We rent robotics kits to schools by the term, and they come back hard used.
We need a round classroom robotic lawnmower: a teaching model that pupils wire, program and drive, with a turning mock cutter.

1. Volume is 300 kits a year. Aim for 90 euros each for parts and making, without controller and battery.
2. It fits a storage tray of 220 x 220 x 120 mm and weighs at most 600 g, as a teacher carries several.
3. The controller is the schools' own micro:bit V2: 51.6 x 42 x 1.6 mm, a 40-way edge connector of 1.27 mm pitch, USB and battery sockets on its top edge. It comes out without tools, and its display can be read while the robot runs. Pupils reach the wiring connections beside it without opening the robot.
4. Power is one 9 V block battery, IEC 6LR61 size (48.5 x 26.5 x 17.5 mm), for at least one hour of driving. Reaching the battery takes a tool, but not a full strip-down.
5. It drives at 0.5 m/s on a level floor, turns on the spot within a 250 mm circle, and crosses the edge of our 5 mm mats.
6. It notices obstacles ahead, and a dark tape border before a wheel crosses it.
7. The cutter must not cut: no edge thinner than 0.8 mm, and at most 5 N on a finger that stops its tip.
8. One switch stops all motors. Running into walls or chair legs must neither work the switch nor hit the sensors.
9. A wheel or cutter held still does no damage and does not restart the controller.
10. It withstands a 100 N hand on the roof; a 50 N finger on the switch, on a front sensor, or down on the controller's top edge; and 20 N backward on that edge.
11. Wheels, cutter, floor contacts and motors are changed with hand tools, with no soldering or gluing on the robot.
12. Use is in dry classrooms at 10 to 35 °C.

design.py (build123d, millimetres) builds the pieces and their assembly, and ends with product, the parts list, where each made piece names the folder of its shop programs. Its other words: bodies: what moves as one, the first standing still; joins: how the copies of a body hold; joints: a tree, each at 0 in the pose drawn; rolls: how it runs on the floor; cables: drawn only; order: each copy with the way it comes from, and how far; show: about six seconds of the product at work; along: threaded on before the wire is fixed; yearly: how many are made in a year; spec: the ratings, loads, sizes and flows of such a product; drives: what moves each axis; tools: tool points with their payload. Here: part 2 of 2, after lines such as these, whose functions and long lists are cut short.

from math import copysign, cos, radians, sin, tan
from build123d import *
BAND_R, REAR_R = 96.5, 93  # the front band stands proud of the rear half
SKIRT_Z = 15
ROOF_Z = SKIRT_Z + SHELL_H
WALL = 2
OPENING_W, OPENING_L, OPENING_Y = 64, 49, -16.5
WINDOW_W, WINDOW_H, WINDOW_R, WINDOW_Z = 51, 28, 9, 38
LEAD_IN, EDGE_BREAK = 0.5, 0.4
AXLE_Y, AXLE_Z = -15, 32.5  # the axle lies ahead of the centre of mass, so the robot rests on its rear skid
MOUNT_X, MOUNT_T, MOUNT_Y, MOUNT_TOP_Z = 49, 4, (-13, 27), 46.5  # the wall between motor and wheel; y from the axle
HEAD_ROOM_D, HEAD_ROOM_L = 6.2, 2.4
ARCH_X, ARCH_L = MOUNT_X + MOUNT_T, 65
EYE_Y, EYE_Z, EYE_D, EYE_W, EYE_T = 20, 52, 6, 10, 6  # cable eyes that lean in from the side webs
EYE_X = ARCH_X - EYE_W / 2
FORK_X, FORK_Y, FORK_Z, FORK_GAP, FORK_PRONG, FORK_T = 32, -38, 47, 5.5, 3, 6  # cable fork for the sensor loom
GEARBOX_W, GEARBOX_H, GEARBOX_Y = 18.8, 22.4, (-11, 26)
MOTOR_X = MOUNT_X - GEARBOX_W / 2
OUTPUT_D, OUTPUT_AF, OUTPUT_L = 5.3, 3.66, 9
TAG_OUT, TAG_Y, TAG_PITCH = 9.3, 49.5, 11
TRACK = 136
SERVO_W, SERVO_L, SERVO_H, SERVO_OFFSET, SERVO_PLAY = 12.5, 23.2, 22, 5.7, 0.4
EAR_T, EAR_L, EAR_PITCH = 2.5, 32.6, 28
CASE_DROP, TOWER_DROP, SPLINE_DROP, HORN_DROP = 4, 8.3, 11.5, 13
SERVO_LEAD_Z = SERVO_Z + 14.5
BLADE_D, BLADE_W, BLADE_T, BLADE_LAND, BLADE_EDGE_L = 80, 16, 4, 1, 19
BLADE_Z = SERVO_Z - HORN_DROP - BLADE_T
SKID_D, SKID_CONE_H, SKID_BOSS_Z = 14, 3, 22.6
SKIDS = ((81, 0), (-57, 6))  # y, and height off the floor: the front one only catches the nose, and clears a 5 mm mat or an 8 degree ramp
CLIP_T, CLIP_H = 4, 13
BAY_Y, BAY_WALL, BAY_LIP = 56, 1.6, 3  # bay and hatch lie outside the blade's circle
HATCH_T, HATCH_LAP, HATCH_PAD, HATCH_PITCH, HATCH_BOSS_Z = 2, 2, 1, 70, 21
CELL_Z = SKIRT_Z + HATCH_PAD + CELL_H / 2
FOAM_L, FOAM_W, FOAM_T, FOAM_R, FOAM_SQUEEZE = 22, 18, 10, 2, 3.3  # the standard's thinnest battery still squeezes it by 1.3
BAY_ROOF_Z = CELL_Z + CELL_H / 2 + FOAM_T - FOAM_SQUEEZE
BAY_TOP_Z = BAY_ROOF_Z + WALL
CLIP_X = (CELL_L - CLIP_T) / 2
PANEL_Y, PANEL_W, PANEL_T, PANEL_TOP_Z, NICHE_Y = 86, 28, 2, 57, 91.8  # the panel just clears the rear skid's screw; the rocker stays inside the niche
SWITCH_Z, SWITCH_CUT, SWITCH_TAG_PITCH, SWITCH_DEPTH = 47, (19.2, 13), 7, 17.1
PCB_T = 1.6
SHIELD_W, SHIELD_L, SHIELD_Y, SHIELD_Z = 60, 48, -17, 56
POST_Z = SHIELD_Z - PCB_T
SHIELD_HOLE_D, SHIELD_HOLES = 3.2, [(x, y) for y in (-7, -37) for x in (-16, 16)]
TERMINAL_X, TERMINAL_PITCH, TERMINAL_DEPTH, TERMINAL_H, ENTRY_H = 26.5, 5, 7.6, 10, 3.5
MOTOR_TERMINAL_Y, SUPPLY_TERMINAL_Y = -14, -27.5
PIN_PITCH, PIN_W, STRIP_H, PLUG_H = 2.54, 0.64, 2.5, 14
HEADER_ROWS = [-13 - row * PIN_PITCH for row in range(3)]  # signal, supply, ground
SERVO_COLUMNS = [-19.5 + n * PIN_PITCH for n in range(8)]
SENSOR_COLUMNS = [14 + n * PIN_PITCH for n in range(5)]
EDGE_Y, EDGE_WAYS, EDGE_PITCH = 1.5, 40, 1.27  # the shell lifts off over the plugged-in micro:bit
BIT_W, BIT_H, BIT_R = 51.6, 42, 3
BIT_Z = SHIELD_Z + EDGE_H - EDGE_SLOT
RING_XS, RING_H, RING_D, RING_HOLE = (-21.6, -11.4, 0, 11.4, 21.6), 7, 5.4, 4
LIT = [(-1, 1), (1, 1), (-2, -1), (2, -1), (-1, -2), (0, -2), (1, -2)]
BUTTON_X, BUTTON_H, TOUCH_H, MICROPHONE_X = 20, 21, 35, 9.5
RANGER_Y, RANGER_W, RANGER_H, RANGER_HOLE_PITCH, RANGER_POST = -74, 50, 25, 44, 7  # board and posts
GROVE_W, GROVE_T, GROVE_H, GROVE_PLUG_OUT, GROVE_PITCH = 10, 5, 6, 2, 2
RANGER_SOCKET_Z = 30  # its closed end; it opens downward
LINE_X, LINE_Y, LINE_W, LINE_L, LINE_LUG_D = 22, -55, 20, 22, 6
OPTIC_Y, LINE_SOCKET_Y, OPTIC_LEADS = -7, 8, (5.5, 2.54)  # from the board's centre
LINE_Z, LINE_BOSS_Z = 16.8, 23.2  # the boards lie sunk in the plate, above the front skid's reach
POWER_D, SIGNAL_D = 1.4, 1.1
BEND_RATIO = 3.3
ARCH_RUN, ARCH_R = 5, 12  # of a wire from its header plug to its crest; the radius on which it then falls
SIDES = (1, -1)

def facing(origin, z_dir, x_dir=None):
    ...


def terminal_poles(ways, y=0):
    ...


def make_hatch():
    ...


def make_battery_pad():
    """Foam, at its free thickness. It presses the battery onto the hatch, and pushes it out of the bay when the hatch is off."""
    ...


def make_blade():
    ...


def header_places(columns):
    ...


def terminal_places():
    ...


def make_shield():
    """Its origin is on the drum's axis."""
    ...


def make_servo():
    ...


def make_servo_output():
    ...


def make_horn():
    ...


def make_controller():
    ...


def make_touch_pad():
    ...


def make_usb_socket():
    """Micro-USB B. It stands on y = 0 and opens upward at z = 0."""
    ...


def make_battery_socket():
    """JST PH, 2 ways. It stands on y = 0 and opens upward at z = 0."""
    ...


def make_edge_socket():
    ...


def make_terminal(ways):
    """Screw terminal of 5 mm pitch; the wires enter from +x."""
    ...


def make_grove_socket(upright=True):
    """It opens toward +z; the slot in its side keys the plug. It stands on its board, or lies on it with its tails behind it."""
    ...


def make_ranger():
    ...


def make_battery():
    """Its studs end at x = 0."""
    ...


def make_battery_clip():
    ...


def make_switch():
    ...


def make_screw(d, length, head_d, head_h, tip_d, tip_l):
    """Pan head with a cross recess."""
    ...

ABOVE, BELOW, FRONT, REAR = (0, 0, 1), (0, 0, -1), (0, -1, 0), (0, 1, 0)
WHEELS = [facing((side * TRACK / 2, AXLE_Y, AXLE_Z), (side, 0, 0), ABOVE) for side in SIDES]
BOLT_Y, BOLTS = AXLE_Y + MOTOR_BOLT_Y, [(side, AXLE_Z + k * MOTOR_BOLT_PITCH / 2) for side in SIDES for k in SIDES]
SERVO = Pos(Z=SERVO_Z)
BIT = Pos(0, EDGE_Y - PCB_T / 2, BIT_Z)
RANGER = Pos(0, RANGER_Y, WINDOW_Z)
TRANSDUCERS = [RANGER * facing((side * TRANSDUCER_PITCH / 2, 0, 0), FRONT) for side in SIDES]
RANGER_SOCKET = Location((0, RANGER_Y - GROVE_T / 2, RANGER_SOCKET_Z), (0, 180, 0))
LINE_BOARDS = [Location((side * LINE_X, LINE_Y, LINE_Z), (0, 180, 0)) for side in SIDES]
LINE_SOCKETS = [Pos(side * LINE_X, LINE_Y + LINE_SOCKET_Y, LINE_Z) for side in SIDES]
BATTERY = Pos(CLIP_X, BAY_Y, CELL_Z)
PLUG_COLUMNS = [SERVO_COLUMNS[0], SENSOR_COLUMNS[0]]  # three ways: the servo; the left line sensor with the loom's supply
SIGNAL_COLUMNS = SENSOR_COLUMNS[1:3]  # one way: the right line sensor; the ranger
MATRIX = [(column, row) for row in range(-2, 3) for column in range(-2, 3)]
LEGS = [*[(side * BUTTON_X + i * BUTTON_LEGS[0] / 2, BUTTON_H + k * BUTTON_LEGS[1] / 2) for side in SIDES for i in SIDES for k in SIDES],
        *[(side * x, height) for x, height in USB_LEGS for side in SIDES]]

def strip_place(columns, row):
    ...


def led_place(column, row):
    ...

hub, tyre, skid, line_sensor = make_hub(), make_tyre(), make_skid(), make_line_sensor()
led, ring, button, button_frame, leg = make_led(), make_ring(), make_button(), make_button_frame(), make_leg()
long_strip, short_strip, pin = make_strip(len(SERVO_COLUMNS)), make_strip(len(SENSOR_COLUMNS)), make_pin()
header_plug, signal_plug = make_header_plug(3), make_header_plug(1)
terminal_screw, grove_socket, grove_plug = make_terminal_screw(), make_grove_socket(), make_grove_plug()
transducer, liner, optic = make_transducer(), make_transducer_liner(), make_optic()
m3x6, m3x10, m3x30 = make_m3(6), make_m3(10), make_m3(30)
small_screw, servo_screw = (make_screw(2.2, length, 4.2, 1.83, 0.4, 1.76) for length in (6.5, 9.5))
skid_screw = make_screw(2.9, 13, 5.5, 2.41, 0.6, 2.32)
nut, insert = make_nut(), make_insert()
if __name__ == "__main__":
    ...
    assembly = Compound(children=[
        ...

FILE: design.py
        *[facing((side * (ARCH_X - HEAD_ROOM_L), BOLT_Y, z), (side, 0, 0)) * m3x30 for side, z in BOLTS],  # Motor screw
        *[facing((side * (MOUNT_X - GEARBOX_W), BOLT_Y, z), (-side, 0, 0), ABOVE) * nut for side, z in BOLTS],  # Motor nut
        *[place * hub for place in WHEELS],  # Wheel hub
        *[place * tyre for place in WHEELS],  # Tyre
        SERVO * make_servo(),  # Servo-1
        SERVO * make_servo_output(),  # Servo output-1
        SERVO * make_horn(),  # Servo horn-1
        *[SERVO * Pos(0, SERVO_OFFSET + k * EAR_PITCH / 2, EAR_T) * servo_screw for k in SIDES],  # Servo screw
        Pos(Z=BLADE_Z) * make_blade(),  # Blade-1
        facing((0, 0, BLADE_Z), BELOW) * make_screw(2, 10, 4, 1.6, 1.5, 0.24),  # Blade screw-1
        *[Pos(0, y, lift) * skid for y, lift in SKIDS],  # Skid
        *[Pos(0, y, SKID_BOSS_Z + lift) * skid_screw for y, lift in SKIDS],  # Skid screw
        Pos(0, BAY_Y, BAY_ROOF_Z - FOAM_T) * make_battery_pad(),  # Battery pad-1
        BATTERY * make_battery(),  # Battery-1
        BATTERY * make_battery_clip(),  # Battery clip-1
        Pos(0, BAY_Y, SKIRT_Z - HATCH_T) * make_hatch(),  # Battery hatch-1
        *[facing((side * HATCH_PITCH / 2, BAY_Y, SKIRT_Z - HATCH_T), BELOW) * m3x6 for side in SIDES],  # Hatch screw
        facing((0, PANEL_Y, SWITCH_Z), REAR, (1, 0, 0)) * make_switch(),  # Power switch-1
        Pos(Z=POST_Z) * make_shield(),  # Motor shield-1
        *[Pos(x, y, SHIELD_Z) * m3x6 for x, y in SHIELD_HOLES],  # Shield screw
        Pos(0, EDGE_Y, SHIELD_Z) * make_edge_socket(),  # Edge socket-1
        Location((-TERMINAL_X, MOTOR_TERMINAL_Y, SHIELD_Z), (0, 0, 180)) * make_terminal(4),  # Motor terminal-1
        Pos(TERMINAL_X, SUPPLY_TERMINAL_Y, SHIELD_Z) * make_terminal(2),  # Supply terminal-1
        *[Pos(x, y, SHIELD_Z + TERMINAL_H - 3) * terminal_screw for x, y in terminal_places()[:4]],  # Motor terminal screw
        *[Pos(x, y, SHIELD_Z + TERMINAL_H - 3) * terminal_screw for x, y in terminal_places()[4:]],  # Supply terminal screw
        strip_place(SERVO_COLUMNS, 0) * long_strip,  # Servo header signal row-1
        strip_place(SERVO_COLUMNS, 1) * long_strip,  # Servo header supply row-1
        strip_place(SERVO_COLUMNS, 2) * long_strip,  # Servo header ground row-1
        *[Pos(x, y, SHIELD_Z) * pin for x, y in header_places(SERVO_COLUMNS)],  # Servo header pin
        strip_place(SENSOR_COLUMNS, 0) * short_strip,  # Sensor header signal row-1
        strip_place(SENSOR_COLUMNS, 1) * short_strip,  # Sensor header supply row-1
        strip_place(SENSOR_COLUMNS, 2) * short_strip,  # Sensor header ground row-1
        *[Pos(x, y, SHIELD_Z) * pin for x, y in header_places(SENSOR_COLUMNS)],  # Sensor header pin
        *[Pos(x, HEADER_ROWS[1], SHIELD_Z + STRIP_H) * header_plug for x in PLUG_COLUMNS],  # Header plug
        *[Pos(x, HEADER_ROWS[0], SHIELD_Z + STRIP_H) * signal_plug for x in SIGNAL_COLUMNS],  # Signal plug
        BIT * make_controller(),  # Controller-1
        *[led_place(*spot) * led for spot in MATRIX if spot not in LIT],  # Controller LED
        *[led_place(*spot) * led for spot in LIT],  # Controller lit LED
        *[BIT * Pos(x, 0, RING_H) * ring for x in RING_XS],  # Controller ring terminal
        BIT * Pos(Z=TOUCH_H) * make_touch_pad(),  # Controller touch pad-1
        *[BIT * Pos(side * BUTTON_X, 0, BUTTON_H) * button for side in SIDES],  # Controller button
        *[BIT * Pos(side * BUTTON_X, 0, BUTTON_H) * button_frame for side in SIDES],  # Controller button frame
        *[BIT * Pos(x, 0, height) * leg for x, height in LEGS],  # Controller solder joint
        BIT * Pos(0, PCB_T, BIT_H + 0.7) * make_usb_socket(),  # Controller USB socket-1
        BIT * Pos(-18, PCB_T, BIT_H) * make_battery_socket(),  # Controller battery socket-1
        RANGER * make_ranger(),  # Ultrasonic ranger-1
        *[place * transducer for place in TRANSDUCERS],  # Ranger transducer
        *[place * liner for place in TRANSDUCERS],  # Ranger transducer liner
        RANGER_SOCKET * make_grove_socket(upright=False),  # Ranger socket-1
        *[RANGER * facing((side * RANGER_HOLE_PITCH / 2, 0, 0), FRONT) * small_screw for side in SIDES],  # Ranger screw
        *[place * line_sensor for place in LINE_BOARDS],  # Line sensor
        *[place * Pos(0, OPTIC_Y, PCB_T) * optic for place in LINE_BOARDS],  # Reflective pair
        *[place * grove_socket for place in LINE_SOCKETS],  # Line sensor socket
        *[place * Pos(k * LINE_W / 2, 0, PCB_T) * small_screw for place in LINE_BOARDS for k in SIDES],  # Line sensor screw
        *[place * grove_plug for place in (*LINE_SOCKETS, RANGER_SOCKET)],  # Grove plug
    ])


# ---------------------------------------------------------------- wiring


def lead(d, colour, *corners):
    """A wire that runs straight between its corners and rounds each of them; a corner's fourth number is a wider radius."""
    radii = [c[3] if len(c) > 3 else BEND_RATIO * d for c in corners]
    corners = [Vector(c[:3]) for c in corners]
    ways = [(b - a).normalized() for a, b in zip(corners, corners[1:])]
    points = [(corners[0], ways[0])]
    for corner, radius, before, after in zip(corners[1:], radii[1:], ways, ways[1:]):
        reach = radius * tan(radians(before.get_angle(after)) / 2)
        points += [(corner - before * reach, before), (corner + after * reach, after)]
    points.append((corners[-1], ways[-1]))
    points = [p for p, last in zip(points, [None, *points]) if last is None or (p[0] - last[0]).length > 0.3]
    return {"d": d, "finish": colour + " plastic", "through": [["frame", [round(v, 2) for v in at], [round(v, 3) for v in way]] for at, way in points]}


ENTRY_X, ENTRY_Z = TERMINAL_X + 1, SHIELD_Z + ENTRY_H
PLUG_TOP_Z, UNDER_ROOF_Z = SHIELD_Z + STRIP_H + PLUG_H, ROOF_Z - WALL - 3
DROP_X, LOOM_PITCH, LINK_ZS = OPENING_W / 2, 1.3, (34, 38)
GROVE_PINS = (1.5 * GROVE_PITCH, -0.5 * GROVE_PITCH, -1.5 * GROVE_PITCH)  # signal, supply, ground: Grove contacts 1, 3 and 4, along the socket's own x
RANGER_PINS = [(RANGER_SOCKET * Pos(X=x)).position.X for x in GROVE_PINS]  # its socket opens downward, so they run the other way


def motor_leads():
    """From the tags up between the motors, through the right-hand eye, to the four-way terminal."""
    leads = []
    for n, (side, k, colour) in enumerate(((1, 1, "red"), (1, -1, "black"), (-1, 1, "black"), (-1, -1, "red"))):
        tag_x, tag_y, tag_z, rise_x = side * (MOTOR_X - TAG_OUT), AXLE_Y + TAG_Y, AXLE_Z + k * TAG_PITCH / 2, side * (23 + k)
        eye_x, eye_z = -EYE_X + 0.9 * side, EYE_Z + 0.9 * k * side
        lane_x, pole_y = -37 - 1.8 * n, terminal_poles(4, MOTOR_TERMINAL_Y)[n]
        leads.append(lead(POWER_D, colour, (tag_x, tag_y, tag_z), (rise_x, tag_y, tag_z), (rise_x, tag_y, eye_z), (eye_x, 28 if side > 0 else tag_y, eye_z),
                          (eye_x, 13 + side / 2, eye_z), (lane_x, 2 + side / 2, ENTRY_Z - 3 + 1.2 * k * side), (lane_x, pole_y, ENTRY_Z), (-ENTRY_X, pole_y, ENTRY_Z)))
    return leads


def supply_leads():
    """Battery plus to the switch, and on with the minus through the left-hand eye to the two-way terminal.
    Both leads of the clip lie in a loop over the bay, so that the battery comes out far enough to be changed."""
    clip_x, clip_z, tag_x, tag_y = CLIP_X + CLIP_T / 2, CELL_Z + CLIP_H / 2, SWITCH_TAG_PITCH / 2, PANEL_Y - SWITCH_DEPTH
    loop_x, loop_y, loop_z, crest_z = -16, BAY_Y - 13, BAY_TOP_Z + 1.5, SWITCH_Z + 11
    plus_y, minus_y = terminal_poles(2, SUPPLY_TERMINAL_Y)
    return [
        lead(POWER_D, "red", (clip_x, BAY_Y + 1, clip_z), (clip_x, BAY_Y + 1, loop_z), (loop_x, BAY_Y + 1, loop_z), (loop_x, BAY_Y + 1, crest_z),
             (-tag_x, BAY_Y + 1, crest_z), (-tag_x, BAY_Y + 1, SWITCH_Z), (-tag_x, tag_y, SWITCH_Z)),
        lead(POWER_D, "red", (tag_x, tag_y, SWITCH_Z), (tag_x, tag_y - 8, SWITCH_Z), (EYE_X, loop_y + 3, EYE_Z + 1), (EYE_X, 13, EYE_Z + 1),
             (36, 2, ENTRY_Z - 1), (36, plus_y, ENTRY_Z), (ENTRY_X, plus_y, ENTRY_Z)),
        lead(POWER_D, "black", (clip_x, BAY_Y - 1, clip_z), (clip_x, BAY_Y - 1, loop_z), (loop_x, BAY_Y - 1, loop_z), (loop_x, loop_y, loop_z), (EYE_X, loop_y, EYE_Z - 1),
             (EYE_X, 12, EYE_Z - 1), (38, 1, ENTRY_Z - 3), (38, minus_y, ENTRY_Z), (ENTRY_X, minus_y, ENTRY_Z)),
    ]


def arch(plug_x, row, heading, shoulder, drop_x, drop_y):
    """Corners of a wire that leaves its plug, bends over as low as it can, sets off outward, turned forward by the heading, and falls in a bow under the roof's edge."""
    y, top = HEADER_ROWS[row], PLUG_TOP_Z + BEND_RATIO * SIGNAL_D
    crest = (plug_x + copysign(ARCH_RUN * cos(radians(heading)), plug_x), y - ARCH_RUN * sin(radians(heading)), top)
    return [(plug_x, y, PLUG_TOP_Z), (plug_x, y, top), crest, (*shoulder, ARCH_R), (drop_x, drop_y, UNDER_ROOF_Z)]


def servo_leads():
    """From the plug over the motor terminal, down past the shield's edge, over the right motor, and between the posts into the servo's case."""
    leads = []
    for row, colour in enumerate(("orange", "red", "brown")):
        x, y, shoulder = (row - 1) * 1.2, -23.5 - 1.5 * row, (0.4 * row - 30, -18.5 - 1.4 * row, ROOF_Z + 3)
        leads.append(lead(SIGNAL_D, colour, *arch(PLUG_COLUMNS[0], row, 24 - 12 * row, shoulder, -DROP_X, y),
                          (-DROP_X, y, MOUNT_TOP_Z), (-20, y, MOUNT_TOP_Z), (x, y, SERVO_LEAD_Z), (x, SERVO_OFFSET - SERVO_L / 2, SERVO_LEAD_Z)))
    return leads


def sensor_loom():
    """Five wires arch from the header in two strands, drop beside the shield and run forward through the fork.
    Each sensor has its signal wire; supply and ground go to the left line sensor, and loop on to the right one and the ranger."""
    line_y, line_z = LINE_Y + LINE_SOCKET_Y, LINE_Z + GROVE_H + GROVE_PLUG_OUT
    ranger_y, ranger_z = RANGER_Y - GROVE_T / 2, RANGER_SOCKET_Z - GROVE_H - GROVE_PLUG_OUT
    loop_y, loop_z = ranger_y + 2 * BEND_RATIO * SIGNAL_D, ranger_z - BEND_RATIO * SIGNAL_D
    in_y, on_y = line_y + SIGNAL_D / 2, line_y - SIGNAL_D / 2  # two wires share a contact
    signal_x = GROVE_PINS[0]

    def to_fork(plug_x, row, heading, shoulder, drop_y, lane, layer):
        x, z = FORK_X + LOOM_PITCH * (1 - lane), FORK_Z + LOOM_PITCH * layer
        return [*arch(plug_x, row, heading, shoulder, x, drop_y), (x, drop_y, z)], x, z

    def into_ranger(pin_x, z):
        return [(pin_x, loop_y, z), (pin_x, loop_y, loop_z), (pin_x, ranger_y, loop_z), (pin_x, ranger_y, ranger_z)]

    way, x, z = to_fork(SIGNAL_COLUMNS[1], 0, 30, (30, -20.5, ROOF_Z + 3), -26.7, 1, -1)
    leads = [lead(SIGNAL_D, "yellow", *way, (x, -60, z), *into_ranger(RANGER_PINS[0], z))]
    way, x, z = to_fork(SIGNAL_COLUMNS[0], 0, 30, (29, -21.8, ROOF_Z + 2.5), -28.2, 1, 0)
    right_x = signal_x - LINE_X
    leads.append(lead(SIGNAL_D, "dark grey", *way, (x, -56, z), (right_x, -56, z), (right_x, -56, LINK_ZS[0] - 2), (right_x, line_y, LINK_ZS[0] - 2), (right_x, line_y, line_z)))
    for row, (colour, shoulder) in enumerate((("orange", (27.6, -24.3, ROOF_Z + 2)), ("red", (27, -25.6, ROOF_Z + 2)), ("black", (26.6, -26.9, ROOF_Z + 1.5)))):
        way, x, z = to_fork(PLUG_COLUMNS[1], row, 38 - 9 * row, shoulder, -32 - row, row, 1)
        pin_x, pin_y, turn_y = LINE_X + GROVE_PINS[row], in_y if row else line_y, in_y + LOOM_PITCH * (row - 1)
        leads.append(lead(SIGNAL_D, colour, *way, (x, turn_y, z), (pin_x, turn_y, z), (pin_x, pin_y, line_z + 5), (pin_x, pin_y, line_z)))
    for colour, row, (start_z, end_z), bow in (("red", 1, LINK_ZS[::-1], -1), ("black", 2, LINK_ZS, 1)):
        pin_x, on_z = GROVE_PINS[row], LINK_ZS[1] + 3 + bow
        left_x, right_x = pin_x + LINE_X, pin_x - LINE_X
        leads.append(lead(SIGNAL_D, colour, (left_x, on_y, line_z), (left_x, on_y, start_z), (pin_x, line_y + bow, sum(LINK_ZS) / 2), (right_x, in_y, end_z), (right_x, in_y, line_z)))
        leads.append(lead(SIGNAL_D, colour, (right_x, on_y, line_z), (right_x, on_y, on_z), *into_ranger(RANGER_PINS[row], on_z)))
    return leads


# ---------------------------------------------------------------- product


def copies(name, first, last=None):
    """Copies 1 to first, or first to last."""
    return [f"{name}-{n}" for n in (range(first, last + 1) if last else range(1, first + 1))]


def put(names, way, travel):
    return {"put": names, "from": way, "travel": travel}


def unit(name, parts):
    """The parts of one bought unit: piece name, finish, material and grams."""
    return {piece: {"bought": name, "finish": finish, "material": material, "grams": grams} for piece, finish, material, grams in parts}


def wheel_steps(n, side):
    out = (side, 0, 0)
    return [
        {"put": [f"Gear motor{part}-{n}" for part in ("", " can", " cap", " strap", " output")], "path": [[-side * (OUTPUT_L + LEAD_IN), 0, 0], [0, 0, 45]]},
        put(copies("Motor nut", 2 * n - 1, 2 * n), (-side, 0, 0), 6),  # held by a spanner
        put(copies("Motor screw", 2 * n - 1, 2 * n), out, 60),
        put([f"Wheel hub-{n}", f"Tyre-{n}"], out, 50),
    ]


def line_sensor_steps(n):
    return [
        put([f"Line sensor-{n}", f"Reflective pair-{n}", f"Line sensor socket-{n}"], BELOW, 25),
        put(copies("Line sensor screw", 2 * n - 1, 2 * n), BELOW, 20),
        put([f"Grove plug-{n}"], ABOVE, 40),
    ]


GEAR_MOTOR = "TT gear motor 48:1, double output, 6 V 200 rpm, 0.15 A free, 1.2 A stalled"
SERVO_NAME = "FS90R continuous-rotation servo, 6 V 130 rpm, 0.12 A free, 0.65 A stalled"
SERVO_HEADER = [f"Servo header {row} row-1" for row in ("signal", "supply", "ground")] + copies("Servo header pin", 3 * len(SERVO_COLUMNS))
SENSOR_HEADER = [f"Sensor header {row} row-1" for row in ("signal", "supply", "ground")] + copies("Sensor header pin", 3 * len(SENSOR_COLUMNS))
CONTROLLER = ["Controller-1", *copies("Controller LED", len(MATRIX) - len(LIT)), *copies("Controller lit LED", len(LIT)), *copies("Controller ring terminal", len(RING_XS)),
              "Controller touch pad-1", *copies("Controller button", 2), *copies("Controller button frame", 2), *copies("Controller solder joint", len(LEGS)),
              "Controller USB socket-1", "Controller battery socket-1"]

product = {
    "name": "Round robotic lawnmower kit with micro:bit",
    "yearly": 300,
    "pieces": {
        "Shell": {"folder": "shell", "material": "PLA", "finish": "#17181a plastic"},
        "Chassis": {"folder": "chassis", "material": "PETG", "finish": "#17181a plastic"},
        "Battery hatch": {"folder": "battery_hatch", "material": "PLA", "finish": "#17181a plastic"},
        "Skid": {"folder": "skid", "material": "PLA", "finish": "#17181a plastic"},
        "Blade": {"folder": "blade", "material": "PLA", "finish": "light grey plastic"},
        "Battery pad": {"folder": "battery_pad", "material": "foam", "finish": "black foam"},
        "Motor shield": {"folder": "motor_shield", "material": "FR4", "finish": "white plastic"},
        **unit(GEAR_MOTOR, [("Gear motor", "yellow plastic", "ABS", 14), ("Gear motor can", "zinc steel", "steel", 12), ("Gear motor cap", "#ece6cf plastic", "PA6", 2),
                            ("Gear motor strap", "clear", "PVC", 0.5), ("Gear motor output", "white plastic", "acetal (POM)", 1.5)]),
        **unit("TT wheel 65 x 26, push-on, two-flat socket 5.3 x 3.66", [("Wheel hub", "yellow plastic", "ABS", 13), ("Tyre", "black rubber", "rubber NR", 18.5)]),
        **unit(SERVO_NAME, [("Servo", "#2040b0 plastic", "ABS", 8.7)]),
        "Servo output": {"bought": SERVO_NAME, "finish": "white plastic", "material": "acetal (POM)", "grams": 0.3,
                         "threads": [{"male": False, "d": 2, "pitch": 0.4, "from": [0, 0, -SPLINE_DROP], "to": [0, 0, 5.5 - SPLINE_DROP]}]},
        **unit("servo horn, two arms, 21-tooth spline", [("Servo horn", "white plastic", "PA6", 0.5)]),
        **unit("BBC micro:bit V2 controller board, 3.3 V 0.05 A", [
            ("Controller", "#0b0b0d plastic", "FR4", 8), ("Controller LED", "#b8a8a0 plastic", "PC", 0.002), ("Controller lit LED", "#ff2018 plastic", "PC", 0.002),
            ("Controller ring terminal", "brass", "copper", 0.02), ("Controller touch pad", "copper", "copper", 0.01), ("Controller button", "black plastic", "PA6", 0.15),
            ("Controller button frame", "stainless steel", "stainless steel 304", 0.05), ("Controller USB socket", "stainless steel", "stainless steel 304", 0.2),
            ("Controller solder joint", "nickel", "brass", 0.005), ("Controller battery socket", "#ece6cf plastic", "PA6", 0.2)]),
        **unit("Grove ultrasonic ranger module, 40 kHz, 3.3 V 0.008 A", [
            ("Ultrasonic ranger", "#101a30 plastic", "FR4", 6), ("Ranger transducer", "aluminium", "aluminium", 2.5),
            ("Ranger transducer liner", "#0b0b0d plastic", "ABS", 0.3), ("Ranger socket", "#dcdcd6 plastic", "PA6", 0.3)]),
        **unit("Grove line finder module, infrared, 3.3 V 0.02 A", [
            ("Line sensor", "blue plastic", "FR4", 1.6), ("Reflective pair", "black plastic", "PC", 0.3), ("Line sensor socket", "#dcdcd6 plastic", "PA6", 0.3)]),
        **unit("Grove plug, 4 ways, 2.0 mm", [("Grove plug", "#dcdcd6 plastic", "PA6", 0.3)]),
        # one ends the sensor loom; the other comes on the servo's own lead
        **unit("female header plug, 3 ways, 2.54 mm", [("Header plug", "#0b0b0d plastic", "PA6", 0.4)]),
        **unit("female header plug, 1 way, 2.54 mm", [("Signal plug", "#0b0b0d plastic", "PA6", 0.15)]),
        **unit("micro:bit edge socket, 2 x 40 ways, 1.27 mm, upright, through-hole", [("Edge socket", "#0b0b0d plastic", "PBT-GF30", 6)]),
        **unit("terminal block, 4 ways, 5 mm, 10 A", [("Motor terminal", "#1f5fd0 plastic", "PA6", 2.4), ("Motor terminal screw", "zinc steel", "steel", 0.1)]),
        **unit("terminal block, 2 ways, 5 mm, 10 A", [("Supply terminal", "#1f5fd0 plastic", "PA6", 1.2), ("Supply terminal screw", "zinc steel", "steel", 0.1)]),
        **unit("pin header, 3 x 8 ways, 2.54 mm", [
            ("Servo header signal row", "yellow plastic", "PBT-GF30", 0.2), ("Servo header supply row", "red plastic", "PBT-GF30", 0.2),
            ("Servo header ground row", "black plastic", "PBT-GF30", 0.2), ("Servo header pin", "nickel", "brass", 0.04)]),
        **unit("pin header, 3 x 5 ways, 2.54 mm", [
            ("Sensor header signal row", "blue plastic", "PBT-GF30", 0.12), ("Sensor header supply row", "red plastic", "PBT-GF30", 0.12),
            ("Sensor header ground row", "black plastic", "PBT-GF30", 0.12), ("Sensor header pin", "nickel", "brass", 0.04)]),
        **unit("9 V 1200 mAh primary battery, PP3 size, with built-in protection", [("Battery", "#c8ccd0 paint", "steel", 35)]),
        **unit("PP3 battery snap clip", [("Battery clip", "black plastic", "PVC", 2)]),
        "Power switch": {"bought": "SWITCH rocker", "finish": "black plastic"},
        "Insert": {"bought": "INSERT M3x5"},
        "Shell screw": {"bought": "ISO7045 M3x10"},
        "Motor screw": {"bought": "ISO7045 M3x30"},
        "Motor nut": {"bought": "ISO10511 M3"},
        "Shield screw": {"bought": "ISO7045 M3x6"},
        "Hatch screw": {"bought": "ISO7045 M3x6"},
        "Blade screw": {"bought": "ISO7045 M2x10"},
        "Servo screw": {"bought": "TAPPING 2.2x9.5"},
        "Skid screw": {"bought": "TAPPING 2.9x13"},
        **{name: {"bought": "TAPPING 2.2x6.5"} for name in ("Ranger screw", "Line sensor screw")},
    },
    "bodies": {
        "frame": ["Chassis-1"],
        **{body: [f"{name}-{n}" for name in ("Gear motor output", "Wheel hub", "Tyre")] for n, body in ((1, "left wheel"), (2, "right wheel"))},
        "blade": ["Servo output-1", "Servo horn-1", "Blade-1", "Blade screw-1"],
    },
    "joins": [
        *[[insert_copy, "Shell-1", "press"] for insert_copy in copies("Insert", 4)],
        *[[insert_copy, "Chassis-1", "press"] for insert_copy in copies("Insert", 5, 10)],
        # the wheels are pushed straight onto the motors by hand, and driven by the flats
        *[[f"Wheel hub-{n}", f"Gear motor output-{n}", "press"] for n in (1, 2)],
        ["Battery pad-1", "Chassis-1", "glue"],  # by its self-adhesive back
        ["Power switch-1", "Chassis-1", "snap"],
        *[[part, "Motor shield-1", "solder"] for part in ("Edge socket-1", "Motor terminal-1", "Supply terminal-1", *SERVO_HEADER[3:], *SENSOR_HEADER[3:])],
        *[[part, "Controller-1", "solder"] for part in CONTROLLER[1:] if "frame" not in part],
        *[[f"Controller button frame-{n}", f"Controller button-{n}", "crimp"] for n in (1, 2)],
        ["Battery clip-1", "Battery-1", "press"],
        ["Controller-1", "Edge socket-1", "press"],
        ["Header plug-1", "Servo header pin-1", "press"],
        *[[plug, f"Sensor header pin-{n}", "press"] for n, plug in enumerate(("Header plug-2", *copies("Signal plug", 2)), 1)],
        *[[f"Grove plug-{n}", socket, "press"] for n, socket in enumerate(("Line sensor socket-1", "Line sensor socket-2", "Ranger socket-1"), 1)],
    ],
    "joints": [
        {"name": "left wheel", "type": "hinge", "on": "frame", "moves": "left wheel", "at": [TRACK / 2, AXLE_Y, AXLE_Z], "axis": [1, 0, 0]},
        {"name": "right wheel", "type": "hinge", "on": "frame", "moves": "right wheel", "at": [-TRACK / 2, AXLE_Y, AXLE_Z], "axis": [1, 0, 0]},
        {"name": "blade", "type": "hinge", "on": "frame", "moves": "blade", "at": [0, 0, BLADE_Z], "axis": [0, 0, 1]},
    ],
    "drives": [
        {"joint": "left wheel", "by": ["Gear motor-1", "Gear motor output-1"], "rated": 0.03, "peak": 0.078, "speed": 1200},
        {"joint": "right wheel", "by": ["Gear motor-2", "Gear motor output-2"], "rated": 0.03, "peak": 0.078, "speed": 1200},
        {"joint": "blade", "by": ["Servo-1", "Servo output-1"], "rated": 0.02, "peak": 0.147, "speed": 780},
    ],
    "tools": [{"on": "Blade-1", "at": [BLADE_D / 2, 0, BLADE_Z], "payload_kg": 0}],
    "rolls": {"along": [0, -1, 0], "wheels": [["left wheel", "Tyre-1"], ["right wheel", "Tyre-2"]]},
    # Rails
    #   9 V:   battery > clip > power switch (it stops all drives) > supply terminal > 1.5 A resettable fuse, reverse-polarity diode and shunt;
    #          0.5 A running, 1.0 A with all three drives at their rated torque
    #   6 V:   TPS5430 step-down converter, 3 A; feeds the H-bridges, their gate drivers and the servo header. A limiter lowers it from 1.3 A
    #          of battery current (1.45 A at most): one blocked wheel keeps its 0.078 N m, and two keep 0.059 N m each
    #   3.3 V: AP63203 step-down converter, 2 A, straight from the 9 V; feeds the sensor header and, through a diode, the micro:bit's edge socket
    # Loads
    #   left motor:    MOSFET bridge A (P1, P8), 1.2 A stalled, 0.5 A resettable fuse; motor terminal 1 and 2; red and black 24 AWG
    #   right motor:   MOSFET bridge B (P2, P12), 1.2 A stalled, 0.5 A resettable fuse; motor terminal 3 and 4; red and black 24 AWG
    #   blade servo:   P0, 6 V, 0.65 A stalled, 0.2 A resettable fuse; servo header column 1; its own orange, red and brown lead
    #   line sensors:  P13 (left, orange) and P14 (right, grey), 3.3 V, 20 mA each; sensor header columns 1 and 2; sensor loom, 28 AWG
    #   ranger:        P15 (yellow), 3.3 V, 8 mA; sensor header column 3; sensor loom, whose red and black wires feed all three sensors
    "cables": [*motor_leads(), *supply_leads(), *servo_leads(), *sensor_loom()],
    "order": [
        {"put": ["Chassis-1"]},
        put(copies("Insert", 5, 8), ABOVE, 15),
        put(copies("Insert", 9, 10), BELOW, 15),
        put(["Battery pad-1"], BELOW, 30),
        *wheel_steps(1, 1),
        *wheel_steps(2, -1),
        put(["Servo-1", "Servo output-1"], ABOVE, 50),
        put(copies("Servo screw", 2), ABOVE, 40),
        put(copies("Skid", 2), BELOW, 20),
        put(copies("Skid screw", 2), ABOVE, 45),
        *line_sensor_steps(1),
        *line_sensor_steps(2),
        {"group": "ranger", "steps": [{"put": ["Ultrasonic ranger-1", *copies("Ranger transducer", 2), *copies("Ranger transducer liner", 2), "Ranger socket-1"]},
                                      put(["Grove plug-3"], BELOW, 15)]},
        put(["@ranger"], FRONT, 30),
        put(copies("Ranger screw", 2), FRONT, 30),
        put(["Power switch-1"], REAR, 25),
        {"group": "shield", "steps": [
            {"put": ["Motor shield-1"]},
            put(["Edge socket-1"], ABOVE, 20),
            put(SERVO_HEADER, ABOVE, 20),
            put(SENSOR_HEADER, ABOVE, 20),
            put(["Motor terminal-1", *copies("Motor terminal screw", 4)], ABOVE, 20),
            put(["Supply terminal-1", *copies("Supply terminal screw", 2)], ABOVE, 20)]},
        put(["@shield"], ABOVE, 30),
        put(copies("Shield screw", 4), ABOVE, 25),
        *[put([plug], ABOVE, 20) for plug in (*copies("Header plug", 2), *copies("Signal plug", 2))],
        {"group": "cutter", "steps": [{"put": ["Blade-1"]}, put(["Servo horn-1"], ABOVE, 10)]},
        put(["@cutter"], BELOW, 20),
        put(["Blade screw-1"], BELOW, 20),
        {"group": "cover", "steps": [{"put": ["Shell-1"]}, put(copies("Insert", 4), BELOW, 15)]},
        put(["@cover"], ABOVE, 70),
        put(copies("Shell screw", 4), BELOW, 25),
        {"group": "battery", "steps": [{"put": ["Battery-1"]}, put(["Battery clip-1"], (1, 0, 0), 10)]},
        put(["@battery"], BELOW, 40),
        put(["Battery hatch-1"], BELOW, 20),
        put(copies("Hatch screw", 2), BELOW, 20),
        put(CONTROLLER, ABOVE, 25),
    ],
    "show": [
        {"light": True, "move": {"blade": 360}, "seconds": 0.8},
        {"move": {"roll": 260, "blade": 1620}, "seconds": 2, "steady": True},
        {"move": {"roll": 120, "blade": 2220}, "seconds": 1.2},
        {"move": {"roll": 380, "blade": 3480}, "seconds": 2, "steady": True},
    ],
    "spec": {
        "size": [192, BAND_R + REAR_R, BIT_Z + BIT_H],
        "grams": 500,
        "volts": 9,
        # a pupil's hand on the roof, and a finger on the rocker, the ranger and the micro:bit
        "loads": [
            *[{"on": "Shell-1", "newtons": 100, "way": list(BELOW), "at": [x, y, ROOF_Z]} for x, y in ((0, 40), (0, -55), (45, 10))],
            {"on": "Power switch-1", "newtons": 50, "way": list(FRONT), "at": [0, PANEL_Y, SWITCH_Z]},
            {"on": "Ultrasonic ranger-1", "newtons": 50, "way": list(REAR), "at": [0, RANGER_Y, WINDOW_Z]},
            {"on": "Controller-1", "newtons": 50, "way": list(BELOW), "at": [0, EDGE_Y, BIT_Z + BIT_H]},
            {"on": "Controller-1", "newtons": 20, "way": list(REAR), "at": [0, EDGE_Y, BIT_Z + BIT_H]},
        ],
    },
}
